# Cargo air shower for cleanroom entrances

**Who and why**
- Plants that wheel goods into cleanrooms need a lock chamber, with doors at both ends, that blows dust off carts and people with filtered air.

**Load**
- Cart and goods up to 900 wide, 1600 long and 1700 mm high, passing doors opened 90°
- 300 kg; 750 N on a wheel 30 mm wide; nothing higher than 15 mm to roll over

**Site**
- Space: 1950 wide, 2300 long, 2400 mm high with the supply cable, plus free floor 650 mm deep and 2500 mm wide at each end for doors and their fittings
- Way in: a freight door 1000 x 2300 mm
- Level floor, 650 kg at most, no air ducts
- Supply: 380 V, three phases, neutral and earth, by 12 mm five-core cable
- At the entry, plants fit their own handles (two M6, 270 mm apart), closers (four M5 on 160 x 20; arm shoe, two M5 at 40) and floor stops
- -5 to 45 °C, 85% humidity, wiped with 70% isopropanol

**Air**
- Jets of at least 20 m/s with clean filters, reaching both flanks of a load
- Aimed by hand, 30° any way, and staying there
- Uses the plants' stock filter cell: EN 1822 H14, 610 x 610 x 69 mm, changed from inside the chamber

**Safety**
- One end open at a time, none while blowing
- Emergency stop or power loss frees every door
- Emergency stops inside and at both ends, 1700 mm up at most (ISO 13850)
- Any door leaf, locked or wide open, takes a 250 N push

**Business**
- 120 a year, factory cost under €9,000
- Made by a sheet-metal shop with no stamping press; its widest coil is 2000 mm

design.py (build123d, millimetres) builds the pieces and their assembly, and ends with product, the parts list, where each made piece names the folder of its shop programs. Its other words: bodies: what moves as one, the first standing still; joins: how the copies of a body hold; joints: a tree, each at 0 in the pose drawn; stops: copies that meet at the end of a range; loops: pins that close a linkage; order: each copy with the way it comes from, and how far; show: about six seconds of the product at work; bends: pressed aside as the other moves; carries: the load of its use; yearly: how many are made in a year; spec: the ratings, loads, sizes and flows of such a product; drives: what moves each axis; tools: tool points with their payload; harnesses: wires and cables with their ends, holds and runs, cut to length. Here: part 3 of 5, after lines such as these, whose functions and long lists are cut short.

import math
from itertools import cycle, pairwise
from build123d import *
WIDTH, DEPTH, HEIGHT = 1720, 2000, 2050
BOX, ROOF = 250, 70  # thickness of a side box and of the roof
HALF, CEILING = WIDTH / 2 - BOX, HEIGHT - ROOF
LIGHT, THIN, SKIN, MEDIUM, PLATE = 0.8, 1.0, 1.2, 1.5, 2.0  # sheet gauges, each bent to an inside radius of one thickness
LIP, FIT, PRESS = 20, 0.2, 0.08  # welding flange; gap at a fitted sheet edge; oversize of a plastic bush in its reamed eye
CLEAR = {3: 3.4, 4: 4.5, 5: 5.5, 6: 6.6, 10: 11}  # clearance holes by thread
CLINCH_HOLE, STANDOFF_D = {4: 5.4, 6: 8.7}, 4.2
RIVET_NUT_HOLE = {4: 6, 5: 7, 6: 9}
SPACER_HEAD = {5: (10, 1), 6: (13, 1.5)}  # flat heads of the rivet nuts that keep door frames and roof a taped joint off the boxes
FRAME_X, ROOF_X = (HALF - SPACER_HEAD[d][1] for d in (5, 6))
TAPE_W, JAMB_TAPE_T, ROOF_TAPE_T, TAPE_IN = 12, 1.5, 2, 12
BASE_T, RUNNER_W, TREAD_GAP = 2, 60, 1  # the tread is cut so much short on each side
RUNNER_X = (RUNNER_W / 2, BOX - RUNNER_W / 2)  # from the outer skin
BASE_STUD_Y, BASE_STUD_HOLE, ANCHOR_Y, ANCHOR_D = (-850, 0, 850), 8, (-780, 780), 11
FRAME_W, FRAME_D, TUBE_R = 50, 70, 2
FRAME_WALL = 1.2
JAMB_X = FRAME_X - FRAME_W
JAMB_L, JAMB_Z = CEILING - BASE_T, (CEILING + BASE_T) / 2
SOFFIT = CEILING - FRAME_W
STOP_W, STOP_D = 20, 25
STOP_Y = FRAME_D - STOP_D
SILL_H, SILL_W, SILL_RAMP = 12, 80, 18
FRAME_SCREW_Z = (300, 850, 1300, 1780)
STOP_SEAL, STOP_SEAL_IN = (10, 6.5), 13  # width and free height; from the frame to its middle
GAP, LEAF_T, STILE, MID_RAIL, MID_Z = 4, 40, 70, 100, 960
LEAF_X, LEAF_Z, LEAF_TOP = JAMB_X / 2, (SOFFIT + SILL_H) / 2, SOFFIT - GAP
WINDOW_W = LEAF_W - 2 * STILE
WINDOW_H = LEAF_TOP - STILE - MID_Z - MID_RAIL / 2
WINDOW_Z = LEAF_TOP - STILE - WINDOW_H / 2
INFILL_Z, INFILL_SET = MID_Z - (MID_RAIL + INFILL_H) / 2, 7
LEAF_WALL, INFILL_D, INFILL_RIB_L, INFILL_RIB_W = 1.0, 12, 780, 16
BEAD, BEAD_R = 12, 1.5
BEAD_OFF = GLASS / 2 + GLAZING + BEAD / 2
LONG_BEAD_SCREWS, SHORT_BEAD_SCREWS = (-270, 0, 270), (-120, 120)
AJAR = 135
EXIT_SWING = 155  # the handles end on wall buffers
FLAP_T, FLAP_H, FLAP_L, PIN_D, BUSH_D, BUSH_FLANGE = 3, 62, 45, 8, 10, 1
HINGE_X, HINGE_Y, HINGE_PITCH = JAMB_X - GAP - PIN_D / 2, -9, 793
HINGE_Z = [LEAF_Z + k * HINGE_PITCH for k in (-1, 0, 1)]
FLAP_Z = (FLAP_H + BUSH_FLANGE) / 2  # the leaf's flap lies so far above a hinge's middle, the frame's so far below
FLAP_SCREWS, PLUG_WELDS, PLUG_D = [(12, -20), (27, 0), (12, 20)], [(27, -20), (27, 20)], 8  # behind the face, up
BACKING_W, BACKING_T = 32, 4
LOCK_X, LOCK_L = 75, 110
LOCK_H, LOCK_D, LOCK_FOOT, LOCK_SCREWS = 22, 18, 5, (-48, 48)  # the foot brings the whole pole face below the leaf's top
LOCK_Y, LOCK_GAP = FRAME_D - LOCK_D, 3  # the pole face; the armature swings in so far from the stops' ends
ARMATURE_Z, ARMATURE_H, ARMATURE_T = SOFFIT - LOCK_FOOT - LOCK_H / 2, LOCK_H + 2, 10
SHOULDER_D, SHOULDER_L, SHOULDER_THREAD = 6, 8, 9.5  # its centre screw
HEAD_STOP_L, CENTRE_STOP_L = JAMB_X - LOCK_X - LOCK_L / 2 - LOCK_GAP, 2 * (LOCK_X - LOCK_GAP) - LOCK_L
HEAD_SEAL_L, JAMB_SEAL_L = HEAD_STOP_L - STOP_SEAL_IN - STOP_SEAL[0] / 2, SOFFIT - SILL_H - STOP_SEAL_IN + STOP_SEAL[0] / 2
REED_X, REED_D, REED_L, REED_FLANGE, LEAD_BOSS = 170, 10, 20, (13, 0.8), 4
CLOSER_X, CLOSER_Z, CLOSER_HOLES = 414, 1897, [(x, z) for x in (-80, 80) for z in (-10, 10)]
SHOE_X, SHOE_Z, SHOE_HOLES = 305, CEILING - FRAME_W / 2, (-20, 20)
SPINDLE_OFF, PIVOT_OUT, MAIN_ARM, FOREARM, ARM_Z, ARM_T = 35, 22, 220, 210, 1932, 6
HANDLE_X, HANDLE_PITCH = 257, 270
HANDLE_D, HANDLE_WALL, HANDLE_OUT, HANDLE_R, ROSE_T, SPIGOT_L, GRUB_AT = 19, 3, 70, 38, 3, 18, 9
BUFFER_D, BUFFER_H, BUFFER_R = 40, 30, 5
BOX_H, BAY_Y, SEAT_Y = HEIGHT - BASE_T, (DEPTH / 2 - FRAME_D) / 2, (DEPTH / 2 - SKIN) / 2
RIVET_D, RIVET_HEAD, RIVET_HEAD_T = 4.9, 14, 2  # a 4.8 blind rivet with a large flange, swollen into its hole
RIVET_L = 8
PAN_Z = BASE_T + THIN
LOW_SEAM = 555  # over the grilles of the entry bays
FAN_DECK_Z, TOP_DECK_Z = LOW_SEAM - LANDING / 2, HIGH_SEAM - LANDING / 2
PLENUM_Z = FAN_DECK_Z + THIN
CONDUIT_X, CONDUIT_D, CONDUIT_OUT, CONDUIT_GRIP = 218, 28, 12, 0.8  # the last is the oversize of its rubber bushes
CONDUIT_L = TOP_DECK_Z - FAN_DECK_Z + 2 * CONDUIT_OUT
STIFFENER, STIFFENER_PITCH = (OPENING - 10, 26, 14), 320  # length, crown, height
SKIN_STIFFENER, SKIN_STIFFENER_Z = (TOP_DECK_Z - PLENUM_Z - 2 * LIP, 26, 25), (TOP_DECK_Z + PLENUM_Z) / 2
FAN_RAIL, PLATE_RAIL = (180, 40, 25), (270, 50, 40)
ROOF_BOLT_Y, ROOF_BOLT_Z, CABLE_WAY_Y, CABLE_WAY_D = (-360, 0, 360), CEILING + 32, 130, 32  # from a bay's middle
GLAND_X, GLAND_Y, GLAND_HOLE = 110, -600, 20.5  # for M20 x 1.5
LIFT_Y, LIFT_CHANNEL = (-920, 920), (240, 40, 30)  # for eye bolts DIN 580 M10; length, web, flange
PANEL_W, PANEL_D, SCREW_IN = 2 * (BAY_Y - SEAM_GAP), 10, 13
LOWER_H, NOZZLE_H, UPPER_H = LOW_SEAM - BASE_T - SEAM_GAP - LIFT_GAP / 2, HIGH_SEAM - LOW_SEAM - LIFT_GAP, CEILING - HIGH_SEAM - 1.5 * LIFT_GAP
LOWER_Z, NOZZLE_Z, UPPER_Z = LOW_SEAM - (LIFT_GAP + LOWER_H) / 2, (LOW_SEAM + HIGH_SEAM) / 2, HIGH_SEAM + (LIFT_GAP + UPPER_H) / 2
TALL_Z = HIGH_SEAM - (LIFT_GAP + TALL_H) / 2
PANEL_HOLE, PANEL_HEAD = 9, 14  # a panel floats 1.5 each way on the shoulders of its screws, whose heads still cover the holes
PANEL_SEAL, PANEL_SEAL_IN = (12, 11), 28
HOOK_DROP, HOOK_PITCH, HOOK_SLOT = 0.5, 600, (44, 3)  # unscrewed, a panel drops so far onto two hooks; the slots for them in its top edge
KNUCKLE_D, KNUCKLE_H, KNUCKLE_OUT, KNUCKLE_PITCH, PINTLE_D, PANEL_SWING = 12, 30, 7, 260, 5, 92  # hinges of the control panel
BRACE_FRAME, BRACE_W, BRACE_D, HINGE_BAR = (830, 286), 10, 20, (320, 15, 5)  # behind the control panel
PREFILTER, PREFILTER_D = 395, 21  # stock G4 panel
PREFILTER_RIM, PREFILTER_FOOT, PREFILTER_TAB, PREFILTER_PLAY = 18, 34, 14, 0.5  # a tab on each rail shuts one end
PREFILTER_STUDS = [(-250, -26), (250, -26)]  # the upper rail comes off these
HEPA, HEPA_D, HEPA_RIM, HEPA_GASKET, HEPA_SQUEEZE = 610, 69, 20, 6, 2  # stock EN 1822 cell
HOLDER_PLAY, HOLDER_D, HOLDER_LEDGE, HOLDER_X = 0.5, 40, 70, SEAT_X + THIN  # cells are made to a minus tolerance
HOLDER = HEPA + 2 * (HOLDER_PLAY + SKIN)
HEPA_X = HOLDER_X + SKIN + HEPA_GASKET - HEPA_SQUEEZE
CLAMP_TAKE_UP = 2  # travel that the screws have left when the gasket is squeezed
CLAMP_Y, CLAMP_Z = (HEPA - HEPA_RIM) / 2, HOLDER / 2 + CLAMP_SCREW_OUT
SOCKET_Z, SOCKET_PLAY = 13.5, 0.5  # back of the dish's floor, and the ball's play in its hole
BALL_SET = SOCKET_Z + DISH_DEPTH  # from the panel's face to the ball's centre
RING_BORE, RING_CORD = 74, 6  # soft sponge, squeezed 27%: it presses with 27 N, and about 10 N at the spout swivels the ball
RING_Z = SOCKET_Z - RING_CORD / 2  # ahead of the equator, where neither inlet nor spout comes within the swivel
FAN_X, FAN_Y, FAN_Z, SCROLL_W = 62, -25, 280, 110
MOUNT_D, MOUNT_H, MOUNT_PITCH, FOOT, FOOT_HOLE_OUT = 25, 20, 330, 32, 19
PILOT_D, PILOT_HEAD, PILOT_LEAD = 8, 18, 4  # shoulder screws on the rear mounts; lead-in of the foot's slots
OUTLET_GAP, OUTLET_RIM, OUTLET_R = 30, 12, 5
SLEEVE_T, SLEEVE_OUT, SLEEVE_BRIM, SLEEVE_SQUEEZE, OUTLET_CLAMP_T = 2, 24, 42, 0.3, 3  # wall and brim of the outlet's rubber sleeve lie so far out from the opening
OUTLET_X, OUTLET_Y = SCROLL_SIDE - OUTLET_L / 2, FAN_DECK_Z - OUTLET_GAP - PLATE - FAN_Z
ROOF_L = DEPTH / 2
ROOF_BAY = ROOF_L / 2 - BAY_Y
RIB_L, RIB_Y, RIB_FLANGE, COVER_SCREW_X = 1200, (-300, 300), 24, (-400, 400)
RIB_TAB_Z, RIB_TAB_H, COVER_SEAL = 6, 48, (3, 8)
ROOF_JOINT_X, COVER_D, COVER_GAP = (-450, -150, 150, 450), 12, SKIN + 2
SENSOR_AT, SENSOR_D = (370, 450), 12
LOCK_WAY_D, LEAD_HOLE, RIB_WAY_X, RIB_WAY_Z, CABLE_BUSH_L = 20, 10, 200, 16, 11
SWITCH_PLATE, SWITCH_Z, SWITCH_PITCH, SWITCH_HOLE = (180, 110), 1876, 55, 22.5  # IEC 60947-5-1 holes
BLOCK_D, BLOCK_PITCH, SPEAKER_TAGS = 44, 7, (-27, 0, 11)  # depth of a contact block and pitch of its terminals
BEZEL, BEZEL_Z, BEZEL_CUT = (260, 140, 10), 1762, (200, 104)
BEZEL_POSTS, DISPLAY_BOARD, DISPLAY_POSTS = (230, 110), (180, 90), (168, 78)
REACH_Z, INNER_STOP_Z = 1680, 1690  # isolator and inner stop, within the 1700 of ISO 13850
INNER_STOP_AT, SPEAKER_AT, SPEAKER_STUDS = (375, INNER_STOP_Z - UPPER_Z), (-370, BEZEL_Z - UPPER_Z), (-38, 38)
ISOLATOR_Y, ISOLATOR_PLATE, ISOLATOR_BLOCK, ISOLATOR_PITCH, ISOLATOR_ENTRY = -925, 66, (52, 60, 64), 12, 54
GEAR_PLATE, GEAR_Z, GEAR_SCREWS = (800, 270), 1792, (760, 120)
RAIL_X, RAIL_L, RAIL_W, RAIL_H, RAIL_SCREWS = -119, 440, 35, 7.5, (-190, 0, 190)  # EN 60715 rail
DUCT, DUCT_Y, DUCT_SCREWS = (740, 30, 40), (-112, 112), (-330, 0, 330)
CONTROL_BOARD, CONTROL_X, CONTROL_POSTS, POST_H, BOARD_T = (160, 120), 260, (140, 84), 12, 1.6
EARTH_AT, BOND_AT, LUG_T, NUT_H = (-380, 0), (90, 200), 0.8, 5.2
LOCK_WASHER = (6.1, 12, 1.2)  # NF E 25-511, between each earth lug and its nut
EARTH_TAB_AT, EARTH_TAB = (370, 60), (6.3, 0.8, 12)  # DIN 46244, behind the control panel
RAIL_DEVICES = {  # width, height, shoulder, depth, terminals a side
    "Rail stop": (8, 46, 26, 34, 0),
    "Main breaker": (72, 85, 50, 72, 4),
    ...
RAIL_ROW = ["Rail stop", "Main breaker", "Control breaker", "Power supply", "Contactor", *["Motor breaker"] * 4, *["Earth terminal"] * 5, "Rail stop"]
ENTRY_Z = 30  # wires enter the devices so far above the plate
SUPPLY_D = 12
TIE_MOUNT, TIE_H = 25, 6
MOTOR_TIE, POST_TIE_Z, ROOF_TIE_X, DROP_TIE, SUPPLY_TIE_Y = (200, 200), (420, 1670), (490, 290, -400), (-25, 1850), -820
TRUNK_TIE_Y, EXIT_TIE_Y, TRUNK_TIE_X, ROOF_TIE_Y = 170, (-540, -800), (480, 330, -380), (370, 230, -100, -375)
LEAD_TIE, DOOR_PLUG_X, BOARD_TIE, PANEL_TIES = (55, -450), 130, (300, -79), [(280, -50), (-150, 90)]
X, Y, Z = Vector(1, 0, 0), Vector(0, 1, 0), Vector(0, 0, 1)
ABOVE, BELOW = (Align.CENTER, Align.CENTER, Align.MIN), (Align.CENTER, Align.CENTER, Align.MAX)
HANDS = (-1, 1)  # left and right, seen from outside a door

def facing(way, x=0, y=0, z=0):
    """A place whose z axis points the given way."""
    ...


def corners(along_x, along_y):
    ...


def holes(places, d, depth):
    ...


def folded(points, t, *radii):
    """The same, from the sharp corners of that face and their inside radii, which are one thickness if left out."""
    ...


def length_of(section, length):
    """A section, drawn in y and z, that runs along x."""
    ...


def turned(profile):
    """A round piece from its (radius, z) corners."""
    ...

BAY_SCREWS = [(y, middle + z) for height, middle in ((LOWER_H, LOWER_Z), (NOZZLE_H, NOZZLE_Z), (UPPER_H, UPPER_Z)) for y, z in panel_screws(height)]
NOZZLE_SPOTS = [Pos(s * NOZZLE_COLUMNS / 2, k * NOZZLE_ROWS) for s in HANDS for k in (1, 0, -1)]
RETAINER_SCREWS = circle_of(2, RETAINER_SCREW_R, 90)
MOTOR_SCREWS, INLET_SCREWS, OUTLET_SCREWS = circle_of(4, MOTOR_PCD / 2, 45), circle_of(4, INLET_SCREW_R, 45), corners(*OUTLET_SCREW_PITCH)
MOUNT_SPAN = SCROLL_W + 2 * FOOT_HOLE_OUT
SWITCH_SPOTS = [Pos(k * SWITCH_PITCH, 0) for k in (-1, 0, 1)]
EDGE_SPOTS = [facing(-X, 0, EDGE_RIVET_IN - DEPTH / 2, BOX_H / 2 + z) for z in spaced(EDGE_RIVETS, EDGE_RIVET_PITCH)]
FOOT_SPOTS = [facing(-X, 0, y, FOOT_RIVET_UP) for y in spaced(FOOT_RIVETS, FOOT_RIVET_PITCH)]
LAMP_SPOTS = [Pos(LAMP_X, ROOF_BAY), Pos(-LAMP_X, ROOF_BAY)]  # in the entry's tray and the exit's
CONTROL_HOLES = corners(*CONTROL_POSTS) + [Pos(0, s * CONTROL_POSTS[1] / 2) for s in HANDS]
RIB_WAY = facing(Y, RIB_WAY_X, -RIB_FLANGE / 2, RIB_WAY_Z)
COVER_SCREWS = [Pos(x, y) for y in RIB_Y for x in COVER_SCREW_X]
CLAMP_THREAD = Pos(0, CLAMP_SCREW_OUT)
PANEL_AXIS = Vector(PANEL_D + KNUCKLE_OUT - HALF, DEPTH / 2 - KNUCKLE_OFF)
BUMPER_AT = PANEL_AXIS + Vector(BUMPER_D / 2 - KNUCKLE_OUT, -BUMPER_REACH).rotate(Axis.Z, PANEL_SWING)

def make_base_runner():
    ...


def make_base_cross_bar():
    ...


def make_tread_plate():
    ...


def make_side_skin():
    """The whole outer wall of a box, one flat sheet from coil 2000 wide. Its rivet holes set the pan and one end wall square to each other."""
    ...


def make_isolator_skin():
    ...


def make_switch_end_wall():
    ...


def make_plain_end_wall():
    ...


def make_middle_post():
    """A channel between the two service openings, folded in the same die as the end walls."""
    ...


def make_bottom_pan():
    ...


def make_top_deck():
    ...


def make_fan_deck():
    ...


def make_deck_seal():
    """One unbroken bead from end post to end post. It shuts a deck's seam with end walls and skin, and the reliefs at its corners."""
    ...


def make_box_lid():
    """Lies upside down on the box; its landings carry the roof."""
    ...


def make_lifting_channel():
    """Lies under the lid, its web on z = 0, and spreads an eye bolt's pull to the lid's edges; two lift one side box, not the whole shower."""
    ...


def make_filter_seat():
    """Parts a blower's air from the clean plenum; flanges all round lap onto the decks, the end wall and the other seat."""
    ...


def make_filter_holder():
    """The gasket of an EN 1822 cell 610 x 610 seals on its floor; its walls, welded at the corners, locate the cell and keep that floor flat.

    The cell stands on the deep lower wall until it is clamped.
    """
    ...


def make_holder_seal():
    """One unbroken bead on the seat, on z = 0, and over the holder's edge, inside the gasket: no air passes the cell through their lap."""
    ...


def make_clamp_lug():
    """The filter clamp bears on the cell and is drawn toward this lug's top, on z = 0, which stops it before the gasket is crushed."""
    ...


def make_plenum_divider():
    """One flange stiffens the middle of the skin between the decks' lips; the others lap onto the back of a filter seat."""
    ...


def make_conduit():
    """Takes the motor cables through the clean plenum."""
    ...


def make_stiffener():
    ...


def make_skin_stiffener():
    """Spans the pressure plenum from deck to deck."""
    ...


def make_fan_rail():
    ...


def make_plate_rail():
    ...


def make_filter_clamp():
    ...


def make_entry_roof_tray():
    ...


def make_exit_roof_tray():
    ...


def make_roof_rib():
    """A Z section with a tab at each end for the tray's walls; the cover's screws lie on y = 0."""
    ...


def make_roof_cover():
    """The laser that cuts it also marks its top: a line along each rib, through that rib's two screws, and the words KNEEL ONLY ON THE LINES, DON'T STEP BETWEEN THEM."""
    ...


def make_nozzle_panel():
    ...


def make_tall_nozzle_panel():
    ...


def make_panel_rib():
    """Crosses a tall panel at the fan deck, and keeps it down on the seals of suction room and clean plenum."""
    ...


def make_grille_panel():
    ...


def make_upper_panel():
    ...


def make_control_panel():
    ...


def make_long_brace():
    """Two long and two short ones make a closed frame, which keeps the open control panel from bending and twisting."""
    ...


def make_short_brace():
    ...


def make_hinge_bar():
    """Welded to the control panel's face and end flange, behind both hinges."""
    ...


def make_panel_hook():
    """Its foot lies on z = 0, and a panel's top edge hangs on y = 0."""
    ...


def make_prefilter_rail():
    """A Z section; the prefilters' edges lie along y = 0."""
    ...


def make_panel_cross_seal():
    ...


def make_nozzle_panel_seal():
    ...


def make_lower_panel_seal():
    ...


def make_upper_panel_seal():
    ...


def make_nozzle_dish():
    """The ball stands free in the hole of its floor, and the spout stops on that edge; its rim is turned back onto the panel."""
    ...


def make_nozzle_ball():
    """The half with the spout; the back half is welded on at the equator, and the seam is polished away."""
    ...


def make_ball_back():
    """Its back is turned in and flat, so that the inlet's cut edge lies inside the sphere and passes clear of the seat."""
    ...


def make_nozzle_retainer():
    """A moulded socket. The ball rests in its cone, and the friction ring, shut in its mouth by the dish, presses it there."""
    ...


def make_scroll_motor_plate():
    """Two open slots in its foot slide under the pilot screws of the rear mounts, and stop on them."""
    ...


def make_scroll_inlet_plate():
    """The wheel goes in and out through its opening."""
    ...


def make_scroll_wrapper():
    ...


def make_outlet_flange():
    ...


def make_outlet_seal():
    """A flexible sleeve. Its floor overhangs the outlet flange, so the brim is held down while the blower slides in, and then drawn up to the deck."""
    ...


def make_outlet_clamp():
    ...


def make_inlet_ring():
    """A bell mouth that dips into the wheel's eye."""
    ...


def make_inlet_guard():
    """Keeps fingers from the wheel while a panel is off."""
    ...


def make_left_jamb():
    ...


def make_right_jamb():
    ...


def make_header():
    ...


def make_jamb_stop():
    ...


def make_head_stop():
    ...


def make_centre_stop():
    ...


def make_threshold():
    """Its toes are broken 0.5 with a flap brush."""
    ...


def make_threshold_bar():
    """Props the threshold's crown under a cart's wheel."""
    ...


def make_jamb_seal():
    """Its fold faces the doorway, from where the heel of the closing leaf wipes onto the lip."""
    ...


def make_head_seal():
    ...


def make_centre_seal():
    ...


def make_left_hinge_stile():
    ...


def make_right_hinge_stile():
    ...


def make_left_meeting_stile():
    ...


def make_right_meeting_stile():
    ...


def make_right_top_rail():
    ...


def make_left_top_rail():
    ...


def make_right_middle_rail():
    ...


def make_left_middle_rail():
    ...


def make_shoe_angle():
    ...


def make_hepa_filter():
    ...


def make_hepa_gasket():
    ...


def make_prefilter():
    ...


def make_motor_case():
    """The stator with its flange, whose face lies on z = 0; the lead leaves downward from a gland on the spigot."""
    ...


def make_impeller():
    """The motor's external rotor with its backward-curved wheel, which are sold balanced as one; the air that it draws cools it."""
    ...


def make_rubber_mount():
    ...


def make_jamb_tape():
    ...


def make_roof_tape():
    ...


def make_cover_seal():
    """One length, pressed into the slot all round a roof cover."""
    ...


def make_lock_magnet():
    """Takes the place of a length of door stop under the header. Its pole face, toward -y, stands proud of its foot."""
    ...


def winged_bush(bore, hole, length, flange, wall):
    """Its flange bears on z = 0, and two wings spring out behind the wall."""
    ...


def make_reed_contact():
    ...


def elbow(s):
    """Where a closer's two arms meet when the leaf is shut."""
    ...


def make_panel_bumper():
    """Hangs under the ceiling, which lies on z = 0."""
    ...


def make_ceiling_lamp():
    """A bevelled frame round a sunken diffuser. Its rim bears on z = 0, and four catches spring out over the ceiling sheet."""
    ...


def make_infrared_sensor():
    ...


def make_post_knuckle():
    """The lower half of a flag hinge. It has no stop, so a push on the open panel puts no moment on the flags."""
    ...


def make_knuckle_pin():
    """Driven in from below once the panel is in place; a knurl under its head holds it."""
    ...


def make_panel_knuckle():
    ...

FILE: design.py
def make_loudspeaker():
    with BuildPart() as piece:
        with BuildSketch():
            SlotCenterToCenter(2 * SPEAKER_STUDS[1], 12, rotation=90)
            Circle(26, mode=Mode.SUBTRACT)
        extrude(amount=2)
        add(turned([(25, 0), (29, 0), (29, 3), (16, 14), (16, 26), (0, 26), (0, 9), (9, 9)]))
        with Locations(SPEAKER_TAGS):
            Box(10, 14, 1, align=(Align.MIN, Align.CENTER, Align.CENTER))
        holes([Pos(0, y) for y in SPEAKER_STUDS], CLEAR[3], 2)
    return piece.part


def make_din_rail():
    half = [(13.5, 0), (13.5, RAIL_H - 1), (RAIL_W / 2, RAIL_H - 1)]
    with BuildPart() as piece:
        add(length_of(folded([(-y, z) for y, z in half[::-1]] + half, 1, 0.5), RAIL_L))
        holes([Pos(x, 0) for x in RAIL_SCREWS], CLEAR[4], 1)
    return piece.part


def rail_device(name, lever=False, sides=HANDS):
    """A housing that clips over the rail's edges, with a screw terminal a pole above and below its nose."""
    width, height, shoulder, depth, poles = RAIL_DEVICES[name]
    with BuildPart() as piece:
        with Locations((0, 0, RAIL_H - 4)):
            Box(width, height, shoulder, align=ABOVE)
            Box(width, min(45, height / 2), depth, align=ABOVE)
            if lever:
                Box(width - 8, 10, depth + 8, align=ABOVE)
        with Locations((0, 0, RAIL_H)):
            Box(width, RAIL_W - 1.2, 4, align=BELOW, mode=Mode.SUBTRACT)
            Box(width, RAIL_W, 1, align=BELOW, mode=Mode.SUBTRACT)
        for s in sides:
            with Locations(Pos(0, s * (height / 2 - 6), RAIL_H - 4 + shoulder), facing(Y * s, 0, s * height / 2, ENTRY_Z)):
                with GridLocations(width / poles, 0, poles, 1):
                    Hole(min(3, width / 3), 6)
    return piece.part


def make_main_breaker():
    return rail_device("Main breaker", lever=True)


def make_control_breaker():
    return rail_device("Control breaker", lever=True)


def make_power_supply():
    return rail_device("Power supply", sides=[1])


def make_contactor():
    return rail_device("Contactor")


def make_motor_breaker():
    return rail_device("Motor breaker", lever=True)


def make_earth_terminal():
    return rail_device("Earth terminal")


def make_rail_stop():
    return rail_device("Rail stop", sides=[])


def make_wiring_duct():
    length, width, height = DUCT
    with BuildPart() as piece:
        Box(length, width, height, align=ABOVE)
        with Locations((0, 0, 1.5)):
            Box(length, width - 3, height, align=ABOVE, mode=Mode.SUBTRACT)
        with Locations((0, 0, 10)):
            with GridLocations(20, 0, length // 20 - 1, 1):
                Box(8, width, height, align=ABOVE, mode=Mode.SUBTRACT)
        holes([Pos(x, 0) for x in DUCT_SCREWS], CLEAR[4], 1.5)
    return piece.part


def make_duct_lid():
    length, width, _ = DUCT
    with BuildPart() as piece:
        with Locations((0, 0, 1.5)):
            Box(length, width + 3, 7, align=BELOW)
        Box(length, width, 7, align=BELOW, mode=Mode.SUBTRACT)
    return piece.part


def flanged_bush(bore, d, length, flange_d, flange_t):
    return turned([(bore / 2, -length), (d / 2, -length), (d / 2, 0), (flange_d / 2, 0), (flange_d / 2, flange_t), (bore / 2, flange_t)])


def make_hinge_bush():
    return flanged_bush(PIN_D, BUSH_D + PRESS, 14, 15, BUSH_FLANGE)


def make_cable_bush():
    return winged_bush(CABLE_WAY_D - 4, CABLE_WAY_D, CABLE_BUSH_L, (CABLE_WAY_D + 4, 2), SKIN)


def make_lock_cable_bush():
    return winged_bush(LOCK_WAY_D - 4, LOCK_WAY_D, CABLE_BUSH_L, (LOCK_WAY_D + 4, 2), SKIN)


def make_conduit_bush():
    return flanged_bush(CONDUIT_D - 6, CONDUIT_D - 2 * SKIN + CONDUIT_GRIP, 14, CONDUIT_D + 2, 2)


def make_cable_gland():
    with BuildPart() as piece:
        add(turned([(0, -9), (10, -9), (10, 22), (8, 27), (0, 27)]))
        with BuildSketch(Plane.XY):
            RegularPolygon(12, 6, major_radius=False)
        extrude(amount=4)
        with BuildSketch(Plane.XY.offset(8)):
            RegularPolygon(12, 6, major_radius=False)
        extrude(amount=13)
        Hole(SUPPLY_D / 2)
    return piece.part


def make_tie_mount():
    """The cable lies along x; its tie passes under the bridge."""
    with BuildPart() as piece:
        Box(TIE_MOUNT, TIE_MOUNT, 2, align=ABOVE)
        Box(10, 8, TIE_H, align=ABOVE)
        with Locations((0, 0, 2)):
            Box(6, 8, 2.5, align=ABOVE, mode=Mode.SUBTRACT)
    return piece.part


def make_blanking_plug():
    return turned([(0, -8), (10, -8), (10, 0), (12, 0), (12, 2), (11, 3), (0, 3)])


# ======== Standard parts


def socket_screw(d, length, head, key):
    """head: its (radius, z) corners from the shank upward."""
    top = head[-1][1]
    with BuildPart() as piece:
        add(turned([(0, -length), (0.38 * d, -length), (d / 2, 0.12 * d - length), *head, (0, top)]))
        with BuildSketch(Plane.XY.offset(top)):
            RegularPolygon(key / 2, 6, major_radius=False)
        extrude(amount=-0.4 * d, mode=Mode.SUBTRACT)
    return piece.part


def button_screw(d, length):
    return socket_screw(d, length, [(d / 2, 0), (0.95 * d, 0), (0.95 * d, 0.08 * d), (0.8 * d, 0.3 * d), (0.4 * d, 0.55 * d)], 0.62 * d)


def cap_screw(d, length):
    r = {4: 3.5, 5: 4.25, 6: 5}[d]
    return socket_screw(d, length, [(d / 2, 0), (r, 0), (r, d)], d - 1)


def countersunk_screw(d, length):
    return socket_screw(d, length, [(d / 2, -0.62 * d), (1.12 * d, 0)], 0.62 * d)


def set_screw(d, length):
    return socket_screw(d, length, [(d / 2, 0)], d / 2)


def make_panel_screw():
    """Its shoulder seats on the rivet nut, so that the head doesn't dent the panel."""
    return socket_screw(4, PANEL_D + 8, [(2, -PANEL_D), (3, -PANEL_D), (3, 0), (PANEL_HEAD / 2, 0), (PANEL_HEAD / 2, 0.6), (5, 1.7), (2, 2.5)], 2.5)


def make_armature_screw():
    """Its shoulder seats on the backing, on z = 0, so that it is tight and the armature is not."""
    return socket_screw(5, SHOULDER_THREAD, [(2.5, 0), (SHOULDER_D / 2, 0), (SHOULDER_D / 2, SHOULDER_L), (5, SHOULDER_L), (5, SHOULDER_L + 4.5)], 3)


def make_pilot_screw():
    """Its shoulder seats on a rubber mount, on z = 0, and leaves the blower's foot room to slide under the head."""
    neck = PLATE + 2 * FIT
    return socket_screw(6, 8, [(3, 0), (PILOT_D / 2, 0), (PILOT_D / 2, neck), (PILOT_HEAD / 2, neck), (PILOT_HEAD / 2, neck + 3)], 4)


def tapping_screw(length):
    return turned([(0, -length), (0.3, -length), (1.45, 2.3 - length), (1.45, 0), (2.75, 0), (2.75, 1.4), (1.8, 2.4), (0, 2.4)])


def e_clip():
    with BuildPart() as piece:
        with BuildSketch():
            Circle(6)
            Circle(3, mode=Mode.SUBTRACT)
            Rectangle(6, 5.2, align=(Align.MIN, Align.CENTER), mode=Mode.SUBTRACT)
        extrude(amount=0.7)
    return piece.part


def nut(d, flats, height):
    with BuildPart() as piece:
        with BuildSketch():
            RegularPolygon(flats / 2, 6, major_radius=False)
            Circle(d / 2, mode=Mode.SUBTRACT)
        extrude(amount=height)
    return piece.part


def make_base_nut():
    with BuildPart() as piece:
        add(nut(6, 10, 6))
        add(ring(6, 14.2, 1.1))
    return piece.part


def make_prefilter_nut():
    return turned([(2, 0), (4, 0), (4, 5.2), (8, 5.2), (8, 9.2), (2, 9.2)])


def bolt_m6(length):
    with BuildPart() as piece:
        with BuildSketch():
            RegularPolygon(5, 6, major_radius=False)
        extrude(amount=4)
        Cylinder(3, length, align=BELOW)
    return piece.part


def ring(bore, d, height):
    return turned([(bore / 2, 0), (d / 2, 0), (d / 2, height), (bore / 2, height)])


def stud(d, length):
    return ring(0, d, length)


def make_bond_stud():
    return flanged_bush(0, 6, 12, 12, 1)


def make_earth_tab():
    with BuildPart() as piece:
        Box(*EARTH_TAB, align=ABOVE)
        Box(12, 20, EARTH_TAB[1], align=ABOVE)  # takes two spot welds
    return piece.part


def clinch_nut(d):
    return flanged_bush(d, CLINCH_HOLE[d], 0.9, *{4: (7.9, 2), 6: (11, 4)}[d])


def rivet_nut(d):
    return ring(d, RIVET_NUT_HOLE[d], -2 * d - 2)


def spacer_nut(d):
    """A rivet nut with its flat head on z = 0."""
    return flanged_bush(d, RIVET_NUT_HOLE[d], 2 * d + 2, *SPACER_HEAD[d])


def make_skin_rivet():
    shank, head, mandrel = RIVET_D / 2, RIVET_HEAD / 2, 0.3 * RIVET_D
    dome = [(head, 0), (head, 0.3 * RIVET_HEAD_T), (0.7 * head, 0.8 * RIVET_HEAD_T), (mandrel, RIVET_HEAD_T)]
    return turned([(0, -RIVET_L), (mandrel, -RIVET_L), (shank, shank - mandrel - RIVET_L), (shank, 0), *dome, (mandrel, 0), (0, 0)])

def make_friction_ring():
    with BuildPart() as piece:
        Torus((RING_BORE + RING_CORD) / 2, RING_CORD / 2)
    return piece.part


# ======== Places


def every(*levels):
    """All places that follow from one place of each level, the last level running fastest."""
    places = [Pos()]
    for level in levels:
        places = [a * b for a in places for b in (level if isinstance(level, list) else [level])]
    return places


def placed(piece, *levels):
    return [place * piece for place in every(*levels)]


def up(z):
    return Pos(0, 0, z)


OVER, ACROSS, FACE = Rot(0, 180, 0), Rot(0, 0, 90), facing(-Y)
BOTH_WAYS = [Pos(), Rot(0, 0, 180)]
ENDS = [Pos(), Pos(0, DEPTH) * Rot(0, 0, 180)]  # entry, exit
BOXES = every(ENDS, Pos(-WIDTH / 2, DEPTH / 2))  # left, right
BAYS = every(BOXES, [Pos(0, s * BAY_Y) for s in HANDS])  # left front, left rear, right rear, right front
ROOFS = every(ENDS, Pos(0, ROOF_L / 2, CEILING))

BASE_STUDS = every(BOXES, [Pos(x, y) for x in RUNNER_X for y in BASE_STUD_Y])
SKINS = every(BOXES, up(BASE_T))
ROOF_BOLTS = every(BAYS, [facing(-X, BOX - THIN, y, ROOF_BOLT_Z) for y in ROOF_BOLT_Y])
ROOF_JOINT = [facing(-Y, x, ROOF_L - SKIN, ROOF_BOLT_Z) for x in ROOF_JOINT_X]
CABLE_WAYS = every(BOXES, [facing(X, WIDTH / 2 - ROOF_X + SKIN, s * (BAY_Y - CABLE_WAY_Y), ROOF_BOLT_Z) for s in HANDS]) + [facing(-Y, 0, ROOF_L - SKIN, ROOF_BOLT_Z)]
RIBS = every(ROOFS, [Pos(0, y, SKIN) for y in RIB_Y])
RIB_WAYS, LOCK_WAYS = every(RIBS, RIB_WAY), every(ENDS, Pos(0, FRAME_D / 2, CEILING + SKIN))
LAMPS, SENSOR = [roof * spot for roof, spot in zip(ROOFS, LAMP_SPOTS)], ROOFS[1] * Pos(*SENSOR_AT)
GLANDS = every(BOXES, Pos(GLAND_X, GLAND_Y, HEIGHT))
LIFTS = every(BOXES, [Pos(BOX / 2, y, HEIGHT) for y in LIFT_Y])
CONDUITS = every(BOXES, Pos(CONDUIT_X, 0, FAN_DECK_Z - CONDUIT_OUT))
CONDUIT_ENDS = every(CONDUITS, [OVER, up(CONDUIT_L)])

LOWERS, NOZZLE_WALLS, UPPERS = (every(BAYS, facing(X, BOX + PANEL_D, 0, z)) for z in (LOWER_Z, NOZZLE_Z, UPPER_Z))
ENTRY_BAYS, EXIT_BAYS = BAYS[::3], BAYS[1:3]
GRILLES, SHORT_PANELS = (every(ENTRY_BAYS, facing(X, BOX + PANEL_D, 0, z)) for z in (LOWER_Z, NOZZLE_Z))
TALL_PANELS = every(EXIT_BAYS, facing(X, BOX + PANEL_D, 0, TALL_Z))
WALL_SCREWS = every(BAYS, [facing(X, BOX + PANEL_D, y, z) for y, z in BAY_SCREWS])
BEHIND = OVER * up(SKIN)
PREFILTER_RAILS = every(GRILLES, BEHIND, BOTH_WAYS, Pos(0, -PREFILTER / 2 - PREFILTER_PLAY))  # lower, upper
RAIL_STUDS = every(PREFILTER_RAILS[1::2], [Pos(*spot) for spot in PREFILTER_STUDS])
HUNG = [  # bay, top edge and carrier of each panel that hangs on hooks
    *[(bay, LOWER_Z + LOWER_H / 2, "Fan deck") for bay in (0, 3)],
    *[(bay, NOZZLE_Z + NOZZLE_H / 2, "Top deck") for bay in range(4)],
    *[(bay, UPPER_Z + UPPER_H / 2, "Box lid") for bay in (1, 2, 3)],
]
HOOKS = [BAYS[bay] * facing(X, BOX, s * HOOK_PITCH / 2, top - SKIN - HOOK_DROP) for bay, top, _ in HUNG for s in HANDS]
KNUCKLES, BUMPER = [Pos(PANEL_AXIS) * up(UPPER_Z + s * KNUCKLE_PITCH / 2) for s in HANDS], Pos(BUMPER_AT) * up(CEILING)
NOZZLES = every(NOZZLE_WALLS, NOZZLE_SPOTS, up(-BALL_SET))
SEATS = every(BOXES, [Pos(0, s * SEAT_Y) for s in HANDS])
HOLDERS, FILTERS = (every(SEATS, facing(X, x, 0, NOZZLE_Z)) for x in (HOLDER_X, HEPA_X))
CLAMP_LUGS = every(FILTERS, BOTH_WAYS, [Pos(s * CLAMP_Y, HOLDER / 2, HEPA_D - CLAMP_TAKE_UP) for s in HANDS])

FANS = every(BAYS, facing(X, FAN_X, FAN_Y, FAN_Z))
OUTLETS = every(FANS, facing(Y, OUTLET_X, OUTLET_Y, SCROLL_W / 2))
OUTLET_CLAMPS = every(OUTLETS, up(PLATE + OUTLET_GAP - SLEEVE_T + SLEEVE_SQUEEZE - OUTLET_CLAMP_T))
MOUNTS = every(BAYS, Pos(FAN_X + SCROLL_W / 2, 0, PAN_Z + FAN_RAIL[2]), [Pos(i * MOUNT_SPAN / 2, j * MOUNT_PITCH / 2) for j in HANDS for i in HANDS])

SWITCH_PLATES = every(BOXES, facing(-Y, BOX / 2, -DEPTH / 2, SWITCH_Z))
BUTTON, SELECTOR, ENTRY_STOP, EXIT_STOP, RED_LAMP, GREEN_LAMP = every(SWITCH_PLATES, SWITCH_SPOTS, up(MEDIUM))  # the exit's stop lies beyond the closer's sweep
STOPS = [ENTRY_STOP, EXIT_STOP, UPPERS[0] * Pos(*INNER_STOP_AT)]
CONTACT_BLOCKS = every([ENTRY_STOP, EXIT_STOP], up(-MEDIUM - SKIN)) + [STOPS[2] * up(-SKIN)]
LIT_BLOCK, SELECTOR_BLOCK, *LAMP_BLOCKS = every([BUTTON, SELECTOR, RED_LAMP, GREEN_LAMP], up(-MEDIUM - SKIN))
ISOLATOR = BOXES[0] * facing(-X, 0, ISOLATOR_Y, REACH_Z) * BOTH_WAYS[1]
DISPLAY, SPEAKER = UPPERS[0] * Pos(0, BEZEL_Z - UPPER_Z, BEZEL[2]), UPPERS[0] * Pos(*SPEAKER_AT) * OVER
GEAR = BAYS[0] * facing(X, SKIN + PLATE_RAIL[2] + PLATE, 0, GEAR_Z)
DUCTS = [GEAR * Pos(0, y) for y in DUCT_Y]
BOARD_POSTS = every(DISPLAY * OVER, corners(*DISPLAY_POSTS)) + every(GEAR * Pos(CONTROL_X, 0, -PLATE), CONTROL_HOLES)

EARTH_LUGS = [GEAR * Pos(*EARTH_AT, k * (LUG_T + LOCK_WASHER[2] + NUT_H)) for k in range(2)]
BOND = GEAR * Pos(*BOND_AT, 1 - PLATE - PLATE_RAIL[2])
PANEL_BOND = UPPERS[0] * Pos(*EARTH_TAB_AT) * BEHIND

TIES = {  # a cable lies along x
    "motor": every(BOXES, [facing(X, SKIN, s * MOTOR_TIE[0], MOTOR_TIE[1]) * Rot(0, 0, 90 + 90 * s) for s in HANDS]),
    "post": every(BOXES, [facing(-X, BOX - SKIN, 0, z) for z in POST_TIE_Z], Rot(0, 0, -90)),
    "roof": every(ROOFS[0], [Pos(x, ROOF_BAY + CABLE_WAY_Y, SKIN) for x in ROOF_TIE_X], BOTH_WAYS[1]),
    "wall": [BOXES[0] * facing(X, SKIN, *DROP_TIE) * Rot(0, 0, -90)],
    "supply": [BOXES[0] * Pos(GLAND_X, SUPPLY_TIE_Y, HEIGHT) * ACROSS],
    "riser": [BOXES[0] * facing(X, SKIN, TRUNK_TIE_Y, GEAR_Z + DUCT_Y[1])],
    "trunk": every(ROOFS[1], [Pos(x, ROOF_BAY + CABLE_WAY_Y, SKIN) for x in TRUNK_TIE_X], BOTH_WAYS[1]),
    "sensor": [ROOFS[1] * Pos(RIB_WAY_X, ROOF_TIE_Y[0], SKIN) * ACROSS],
    "lamp": [ROOFS[0] * Pos(RIB_WAY_X, ROOF_TIE_Y[1], SKIN) * Rot(0, 0, -90)],
    "door": every(ROOFS, [Pos(RIB_WAY_X, y, SKIN) for y in ROOF_TIE_Y[2:]], Rot(0, 0, -90)),
    "leads": every(ROOFS, Pos(*LEAD_TIE, SKIN)),
    "exit": every(BOXES[1], [facing(X, SKIN, y, SWITCH_Z) for y in EXIT_TIE_Y], BOTH_WAYS[1]),
    "board": [GEAR * Pos(*BOARD_TIE)],
    "panel": every(UPPERS[0], [Pos(*spot) for spot in PANEL_TIES], BEHIND),
}


def on_rail(name):
    widths = [RAIL_DEVICES[device][0] for device in RAIL_ROW]
    return [GEAR * Pos(RAIL_X - sum(widths) / 2 + sum(widths[:i]) + widths[i] / 2, 0) for i, device in enumerate(RAIL_ROW) if device == name]


def cross_seals(height):
    return every(BEHIND, BOTH_WAYS, Pos(0, height / 2 - PANEL_SEAL_IN))


SIDE_SEALS = every(BEHIND, BOTH_WAYS, Pos(PANEL_W / 2 - PANEL_SEAL_IN, 0) * ACROSS)

DOORS = [(end, s) for end in ENDS for s in HANDS]  # entry left and right, exit left and right
SWUNG = Pos(HINGE_X, HINGE_Y) * Rot(0, 0, AJAR) * Pos(-HINGE_X, -HINGE_Y)
LEAVES = [DOORS[0], (SWUNG, 1), *DOORS[2:]]
LEFT_LEAVES, RIGHT_LEAVES, EXIT_LEAVES = LEAVES[::2], LEAVES[1::2], LEAVES[2:]


def handed(doors, where):
    """where(s) gives the places on the left (-1) or the right (1) half of a doorway."""
    return [place for door, s in doors for place in every(door, where(s))]


def upright(s, x, z, back=0):
    """For a member that stands with its outer side toward s."""
    return FACE * Pos(x, z, -back) * Rot(0, 0, -90 * s)


def lying(x, z, back=0):
    return FACE * Pos(x, z, -back)


def flaps(doors, rise):
    return handed(doors, lambda s: [Pos(s * HINGE_X, HINGE_Y, z + rise) * Rot(0, 90 - 90 * s, 0) for z in HINGE_Z])


def buffer_x(swing=EXIT_SWING, height=BUFFER_H, handle=ROSE_T + HANDLE_OUT + HANDLE_D / 2):
    """The open leaf's handle, or its bare face if handle is 0, lands on the buffer's rim; the edge of a filter seat backs the wall there."""
    splay, proud = math.radians(180 - swing), HINGE_Y + handle
    rim = (HINGE_Y + height - BUFFER_R + (proud + BUFFER_R) / math.cos(splay)) / math.tan(splay)
    return HINGE_X + rim + BUFFER_D / 2 - BUFFER_R


def toward_elbow(s, x, z):
    return Pos(s * x, -PIVOT_OUT, z) * Rot(0, 0, math.degrees(math.atan2(elbow(s).Y + PIVOT_OUT, elbow(s).X - s * x)))


FRAME_SCREWS = handed(DOORS, lambda s: [facing(X * s, s * FRAME_X, FRAME_D / 2, z) for z in FRAME_SCREW_Z])
LOCKS = handed(DOORS, lambda s: Pos(s * LOCK_X, LOCK_Y + LOCK_D / 2, SOFFIT))
LOCK_NUTS = every(LOCKS, [facing(-Z, x) for x in LOCK_SCREWS])
REEDS = handed(DOORS, lambda s: facing(-Z, s * REED_X, LEAF_T / 2, SOFFIT))
SHOES = handed(DOORS, lambda s: lying(s * SHOE_X, SHOE_Z))
FRAME_FLAPS, LEAF_FLAPS = flaps(DOORS, -FLAP_Z), flaps(LEAVES, FLAP_Z)
HINGES = handed(DOORS, lambda s: [Pos(s * HINGE_X, HINGE_Y, z) for z in HINGE_Z])
PINS = every(HINGES, up(FLAP_Z + FLAP_H / 2))
BACKINGS = every(FRAME_FLAPS, facing(X, BUSH_D / 2 + FLAP_T + FRAME_WALL, LEAF_T / 2 - HINGE_Y)) + every(LEAF_FLAPS, facing(X, PIN_D / 2 - LEAF_WALL - BACKING_T, LEAF_T / 2 - HINGE_Y))
HINGE_SCREWS = [
    *every(FRAME_FLAPS, [facing(-X, BUSH_D / 2, back - HINGE_Y, z) for back, z in FLAP_SCREWS]),
    *every(LEAF_FLAPS, [facing(X, PIN_D / 2 + FLAP_T, back - HINGE_Y, z) for back, z in FLAP_SCREWS]),
]
INFILLS = handed(LEAVES, lambda s: lying(s * LEAF_X, INFILL_Z, LEAF_T / 2))
WINDOWS = handed(LEAVES, lambda s: lying(s * LEAF_X, WINDOW_Z, LEAF_T / 2))
LONG_SIDES, SHORT_SIDES = every(WINDOWS, BOTH_WAYS, ACROSS * Pos(0, WINDOW_W / 2)), every(WINDOWS, BOTH_WAYS, Pos(0, WINDOW_H / 2))
BEAD_SCREWS = [
    *every(LONG_SIDES, [facing(-Y, x, -BEAD, -BEAD_OFF) for x in LONG_BEAD_SCREWS]),
    *every(SHORT_SIDES, [facing(-Y, x, -BEAD, -BEAD_OFF) for x in SHORT_BEAD_SCREWS]),
]
ARMATURES = handed(LEAVES, lambda s: facing(Y, s * LOCK_X, LOCK_Y, ARMATURE_Z))
ARMATURE_BACKINGS = every(ARMATURES, up(LEAF_T - LEAF_WALL - LOCK_Y))
# The entry leaves have only the threaded holes for closers and handles; the exit leaves carry them
CLOSERS = handed(LEAVES, lambda s: lying(s * CLOSER_X, CLOSER_Z) * Rot(0, 0, 90 - 90 * s))
MAIN_ARMS = handed(EXIT_LEAVES, lambda s: toward_elbow(s, CLOSER_X - SPINDLE_OFF, ARM_Z))
FOREARMS = handed(EXIT_LEAVES, lambda s: toward_elbow(s, SHOE_X, ARM_Z + ARM_T + 0.5))
HANDLES = handed(LEAVES, lambda s: lying(s * HANDLE_X, MID_Z, -ROSE_T))
SPIGOTS = every(HANDLES, [Pos(s * HANDLE_PITCH / 2, 0) for s in HANDS])

if __name__ == "__main__":
    assembly = Compound(children=[
        *placed(make_base_runner(), BOXES, [Pos(x, 0) for x in RUNNER_X]),  # Base runner
        *placed(make_base_cross_bar(), ENDS, Pos(0, FRAME_D / 2)),  # Base cross bar
        *placed(stud(6, 12), BASE_STUDS),  # Base stud
        *placed(make_base_nut(), BASE_STUDS, up(PAN_Z)),  # Base nut
        Pos(-TREAD_GAP, DEPTH / 2) * make_tread_plate(),  # Tread plate-1

        SKINS[0] * make_isolator_skin(),  # Isolator skin-1
        SKINS[1] * make_side_skin(),  # Side skin-1
        *placed(make_skin_rivet(), SKINS, FOOT_SPOTS + EDGE_SPOTS),  # Skin rivet
        *placed(make_switch_end_wall(), BOXES, up(BASE_T)),  # Switch end wall
        *placed(make_plain_end_wall(), BOXES, up(BASE_T)),  # Plain end wall
        *placed(make_middle_post(), BOXES, Pos(BOX, 0, BASE_T)),  # Middle post
        *placed(make_bottom_pan(), BOXES, up(BASE_T)),  # Bottom pan
        *placed(make_fan_deck(), BOXES, up(FAN_DECK_Z)),  # Fan deck
        *placed(make_top_deck(), BOXES, up(TOP_DECK_Z)),  # Top deck
        *placed(make_deck_seal(), BOXES, [facing(-Z, z=FAN_DECK_Z), up(TOP_DECK_Z + THIN)]),  # Deck seal
        *placed(make_box_lid(), BOXES, facing(-Z, z=HEIGHT)),  # Box lid
        *placed(make_lifting_channel(), LIFTS, up(-THIN)),  # Lifting channel
        *placed(nut(10, 17, 8), LIFTS, up(-THIN - PLATE) * OVER),  # Lifting nut
        *placed(button_screw(10, 16), LIFTS),  # Blanking screw
        *placed(make_filter_seat(), SEATS, up(PLENUM_Z)),  # Filter seat
        *placed(make_filter_holder(), HOLDERS),  # Filter holder
        *placed(make_holder_seal(), HOLDERS),  # Holder seal
        *placed(make_clamp_lug(), CLAMP_LUGS),  # Clamp lug
        *placed(make_plenum_divider(), BOXES, facing(-Y, 0, -SKIN, PLENUM_Z)),  # Plenum divider
        *placed(make_conduit(), CONDUITS),  # Conduit
        *placed(make_conduit_bush(), CONDUIT_ENDS),  # Conduit bush
        *placed(make_skin_stiffener(), BAYS, [facing(X, SKIN, s * STIFFENER_PITCH / 2, SKIN_STIFFENER_Z) for s in HANDS], ACROSS),  # Skin stiffener
        *placed(make_fan_rail(), BAYS, [Pos(FAN_X + SCROLL_W / 2, s * MOUNT_PITCH / 2, PAN_Z) for s in HANDS]),  # Fan rail
        *placed(make_plate_rail(), BAYS[0], [facing(X, SKIN, s * GEAR_SCREWS[0] / 2, GEAR_Z) for s in HANDS], ACROSS),  # Plate rail
        *placed(rivet_nut(4), WALL_SCREWS, up(-PANEL_D)),  # Panel rivet nut
        *placed(clinch_nut(6), MOUNTS, OVER * up(MEDIUM)),  # Mount clinch nut
        *placed(clinch_nut(6), GEAR, corners(*GEAR_SCREWS), up(-PLATE) * BEHIND),  # Plate clinch nut
        *placed(make_panel_hook(), HOOKS),  # Panel hook
        *placed(make_post_knuckle(), KNUCKLES),  # Post knuckle
        *placed(make_jamb_tape(), BOXES, [facing(X, BOX, s * (DEPTH / 2 - TAPE_IN), JAMB_Z) for s in HANDS], up((HALF - FRAME_X - JAMB_TAPE_T) / 2) * ACROSS),  # Jamb tape
        *placed(make_roof_tape(), BOXES, facing(X, BOX, 0, CEILING + TAPE_IN), up((HALF - ROOF_X - ROOF_TAPE_T) / 2)),  # Roof tape

        *placed(make_hepa_filter(), FILTERS),  # HEPA filter
        *placed(make_hepa_gasket(), FILTERS, up(HEPA_SQUEEZE / 2 - HEPA_GASKET)),  # HEPA gasket
        *placed(make_filter_clamp(), FILTERS, BOTH_WAYS, ACROSS * Pos(0, CLAMP_Y, HEPA_D)),  # Filter clamp
        *placed(cap_screw(4, 12), CLAMP_LUGS, CLAMP_THREAD, up(CLAMP_TAKE_UP + PLATE)),  # Clamp screw

        *placed(make_rubber_mount(), MOUNTS),  # Rubber mount
        *placed(make_pilot_screw(), MOUNTS[::2], up(MOUNT_H)),  # Pilot screw
        *placed(bolt_m6(10), MOUNTS[1::2], up(MOUNT_H + MEDIUM)),  # Mount bolt
        *placed(make_scroll_motor_plate(), FANS),  # Scroll motor plate
        *placed(make_scroll_wrapper(), FANS),  # Scroll wrapper
        *placed(make_scroll_inlet_plate(), FANS, up(SCROLL_W)),  # Scroll inlet plate
        *placed(clinch_nut(4), FANS, INLET_SCREWS, up(SCROLL_W) * OVER),  # Inlet clinch nut
        *placed(make_outlet_flange(), OUTLETS),  # Outlet flange
        *placed(make_outlet_seal(), OUTLETS, up(PLATE)),  # Outlet seal
        *placed(make_outlet_clamp(), OUTLET_CLAMPS),  # Outlet clamp
        *placed(cap_screw(4, 12), OUTLET_CLAMPS, OUTLET_SCREWS, OVER),  # Outlet screw
        *placed(clinch_nut(4), OUTLETS, OUTLET_SCREWS, up(PLATE + OUTLET_GAP + THIN)),  # Outlet clinch nut
        *placed(make_inlet_ring(), FANS, up(SCROLL_W + MEDIUM)),  # Inlet ring
        *placed(make_inlet_guard(), FANS, up(SCROLL_W + MEDIUM + THIN)),  # Inlet guard
        *placed(button_screw(4, 8), FANS, INLET_SCREWS, up(SCROLL_W + MEDIUM + THIN + SKIN)),  # Inlet screw
        *placed(make_motor_case(), FANS),  # Motor case
        *placed(make_impeller(), FANS),  # Impeller
        *placed(button_screw(6, 12), FANS, MOTOR_SCREWS, up(-PLATE) * OVER),  # Motor screw

        *placed(make_grille_panel(), GRILLES, OVER),  # Grille panel
        *placed(make_nozzle_panel(), SHORT_PANELS, OVER),  # Nozzle panel
        *placed(make_tall_nozzle_panel(), TALL_PANELS, OVER),  # Tall nozzle panel
        *placed(make_panel_rib(), TALL_PANELS, Pos(0, LOW_SEAM - TALL_Z, -SKIN)),  # Panel rib
        UPPERS[0] * OVER * make_control_panel(),  # Control panel-1
        *placed(make_long_brace(), UPPERS[0], BOTH_WAYS, Pos(0, BRACE_FRAME[1] / 2, -SKIN)),  # Long brace
        *placed(make_short_brace(), UPPERS[0], BOTH_WAYS, ACROSS * Pos(0, BRACE_FRAME[0] / 2, -SKIN)),  # Short brace
        UPPERS[0] * Pos(PANEL_W / 2 - 2 * SKIN - HINGE_BAR[1] / 2, 0) * BEHIND * ACROSS * make_hinge_bar(),  # Hinge bar-1
        *placed(make_panel_knuckle(), KNUCKLES),  # Panel knuckle
        *placed(make_knuckle_pin(), KNUCKLES, up(-KNUCKLE_H)),  # Knuckle pin
        *placed(make_upper_panel(), UPPERS[1:], OVER),  # Upper panel
        *placed(make_panel_screw(), WALL_SCREWS),  # Panel screw
        *placed(make_stiffener(), NOZZLE_WALLS, BEHIND, BOTH_WAYS, Pos(0, STIFFENER_PITCH / 2)),  # Stiffener
        *placed(make_prefilter_rail(), PREFILTER_RAILS),  # Prefilter rail
        *placed(make_prefilter(), GRILLES, BEHIND, BOTH_WAYS, Pos(PREFILTER / 2, 0)),  # Prefilter
        *placed(stud(4, 10), RAIL_STUDS, up(-SKIN)),  # Prefilter stud
        *placed(make_prefilter_nut(), RAIL_STUDS, up(THIN)),  # Prefilter nut
        *placed(make_panel_cross_seal(), LOWERS, cross_seals(LOWER_H)),  # Panel cross seal
        *placed(make_panel_cross_seal(), NOZZLE_WALLS, cross_seals(NOZZLE_H)),  # Panel cross seal
        *placed(make_panel_cross_seal(), UPPERS, cross_seals(UPPER_H)),  # Panel cross seal
        *placed(make_lower_panel_seal(), LOWERS, SIDE_SEALS),  # Lower panel seal
        *placed(make_nozzle_panel_seal(), NOZZLE_WALLS, SIDE_SEALS),  # Nozzle panel seal
        *placed(make_upper_panel_seal(), UPPERS, SIDE_SEALS),  # Upper panel seal
        *placed(make_nozzle_dish(), NOZZLES),  # Nozzle dish
        *placed(make_nozzle_ball(), NOZZLES),  # Nozzle ball
        *placed(make_ball_back(), NOZZLES),  # Ball back
        *placed(make_friction_ring(), NOZZLES, up(RING_Z)),  # Friction ring
        *placed(make_nozzle_retainer(), NOZZLES),  # Nozzle retainer
        *placed(tapping_screw(9.5), NOZZLES, RETAINER_SCREWS, up(SOCKET_Z + THIN)),  # Nozzle screw

        ROOFS[0] * make_entry_roof_tray(),  # Entry roof tray-1
        ROOFS[1] * make_exit_roof_tray(),  # Exit roof tray-1
        *placed(make_roof_rib(), RIBS),  # Roof rib
        *placed(make_roof_cover(), ROOFS, up(ROOF) * OVER),  # Roof cover
        *placed(clinch_nut(4), ROOFS, COVER_SCREWS, up(ROOF - THIN - LIGHT) * OVER),  # Cover clinch nut
        *placed(button_screw(4, 6), ROOFS, COVER_SCREWS, up(ROOF)),  # Cover screw
        *placed(make_cover_seal(), ROOFS, up(ROOF - COVER_SEAL[1] - 2 * LIGHT)),  # Cover seal
        *placed(spacer_nut(6), ROOF_BOLTS, up(ROOF_X - HALF - THIN)),  # Roof rivet nut
        *placed(bolt_m6(16), ROOF_BOLTS + ROOF_JOINT),  # Roof bolt
        *placed(nut(6, 10, NUT_H), ROOF_JOINT, up(-SKIN) * BEHIND),  # Roof nut
        *placed(make_cable_bush(), CABLE_WAYS),  # Cable bush
        *placed(make_lock_cable_bush(), LOCK_WAYS + RIB_WAYS),  # Lock cable bush
        *placed(make_ceiling_lamp(), LAMPS),  # Ceiling lamp
        BUMPER * make_panel_bumper(),  # Panel bumper-1
        BUMPER * up(SKIN) * clinch_nut(6),  # Bumper clinch nut-1
        SENSOR * make_infrared_sensor(),  # Infrared sensor-1
        SENSOR * up(SKIN) * nut(SENSOR_D, 18, 6),  # Sensor nut-1

        *placed(make_left_jamb(), ENDS, upright(-1, -FRAME_X, JAMB_Z)),  # Left jamb
        *placed(make_right_jamb(), ENDS, upright(1, FRAME_X, JAMB_Z)),  # Right jamb

        *placed(make_header(), ENDS, lying(0, CEILING)),  # Header
        *placed(make_threshold(), ENDS, Pos(0, SILL_W / 2, BASE_T)),  # Threshold
        *placed(make_threshold_bar(), ENDS, Pos(0, SILL_W / 2, BASE_T)),  # Threshold bar
        *placed(make_jamb_stop(), handed(DOORS, lambda s: upright(s, s * JAMB_X, LEAF_Z - STOP_W / 2, STOP_Y))),  # Jamb stop
        *placed(make_head_stop(), handed(DOORS, lambda s: lying(s * (JAMB_X - HEAD_STOP_L / 2), SOFFIT, STOP_Y))),  # Head stop
        *placed(make_centre_stop(), ENDS, lying(0, SOFFIT, STOP_Y)),  # Centre stop
        *placed(make_jamb_seal(), handed(DOORS, lambda s: upright(-s, s * (JAMB_X - STOP_SEAL_IN), SILL_H + JAMB_SEAL_L / 2, STOP_Y))),  # Jamb seal
        *placed(make_head_seal(), handed(DOORS, lambda s: lying(s * (JAMB_X - HEAD_STOP_L + HEAD_SEAL_L / 2), SOFFIT - STOP_SEAL_IN, STOP_Y))),  # Head seal
        *placed(make_centre_seal(), ENDS, lying(0, SOFFIT - STOP_SEAL_IN, STOP_Y)),  # Centre seal
        *placed(spacer_nut(5), FRAME_SCREWS),  # Jamb rivet nut
        *placed(cap_screw(5, 16), FRAME_SCREWS, up(HALF - FRAME_X + SKIN)),  # Frame screw
        *placed(make_shoe_angle(), handed(DOORS, lambda s: lying(s * SHOE_X, CEILING - FRAME_WALL, FRAME_WALL))),  # Shoe angle
        *placed(rivet_nut(4), LOCK_NUTS),  # Lock rivet nut
        *placed(make_lock_magnet(), LOCKS),  # Lock magnet
        *placed(cap_screw(4, 30), LOCK_NUTS, up(LOCK_FOOT + LOCK_H - 5)),  # Lock screw
        *placed(make_reed_contact(), REEDS),  # Reed contact

        *placed(make_left_hinge_stile(), handed(LEFT_LEAVES, lambda s: upright(s, s * (JAMB_X - GAP), LEAF_Z))),  # Left hinge stile
        *placed(make_right_hinge_stile(), handed(RIGHT_LEAVES, lambda s: upright(s, s * (JAMB_X - GAP), LEAF_Z))),  # Right hinge stile
        *placed(make_left_meeting_stile(), handed(LEFT_LEAVES, lambda s: upright(-s, s * GAP, LEAF_Z))),  # Left meeting stile
        *placed(make_right_meeting_stile(), handed(RIGHT_LEAVES, lambda s: upright(-s, s * GAP, LEAF_Z))),  # Right meeting stile
        *placed(make_left_top_rail(), handed(LEFT_LEAVES, lambda s: lying(s * LEAF_X, LEAF_TOP))),  # Left top rail
        *placed(make_right_top_rail(), handed(RIGHT_LEAVES, lambda s: lying(s * LEAF_X, LEAF_TOP))),  # Right top rail
        *placed(make_left_middle_rail(), handed(LEFT_LEAVES, lambda s: lying(s * LEAF_X, MID_Z + MID_RAIL / 2))),  # Left middle rail
        *placed(make_right_middle_rail(), handed(RIGHT_LEAVES, lambda s: lying(s * LEAF_X, MID_Z + MID_RAIL / 2))),  # Right middle rail
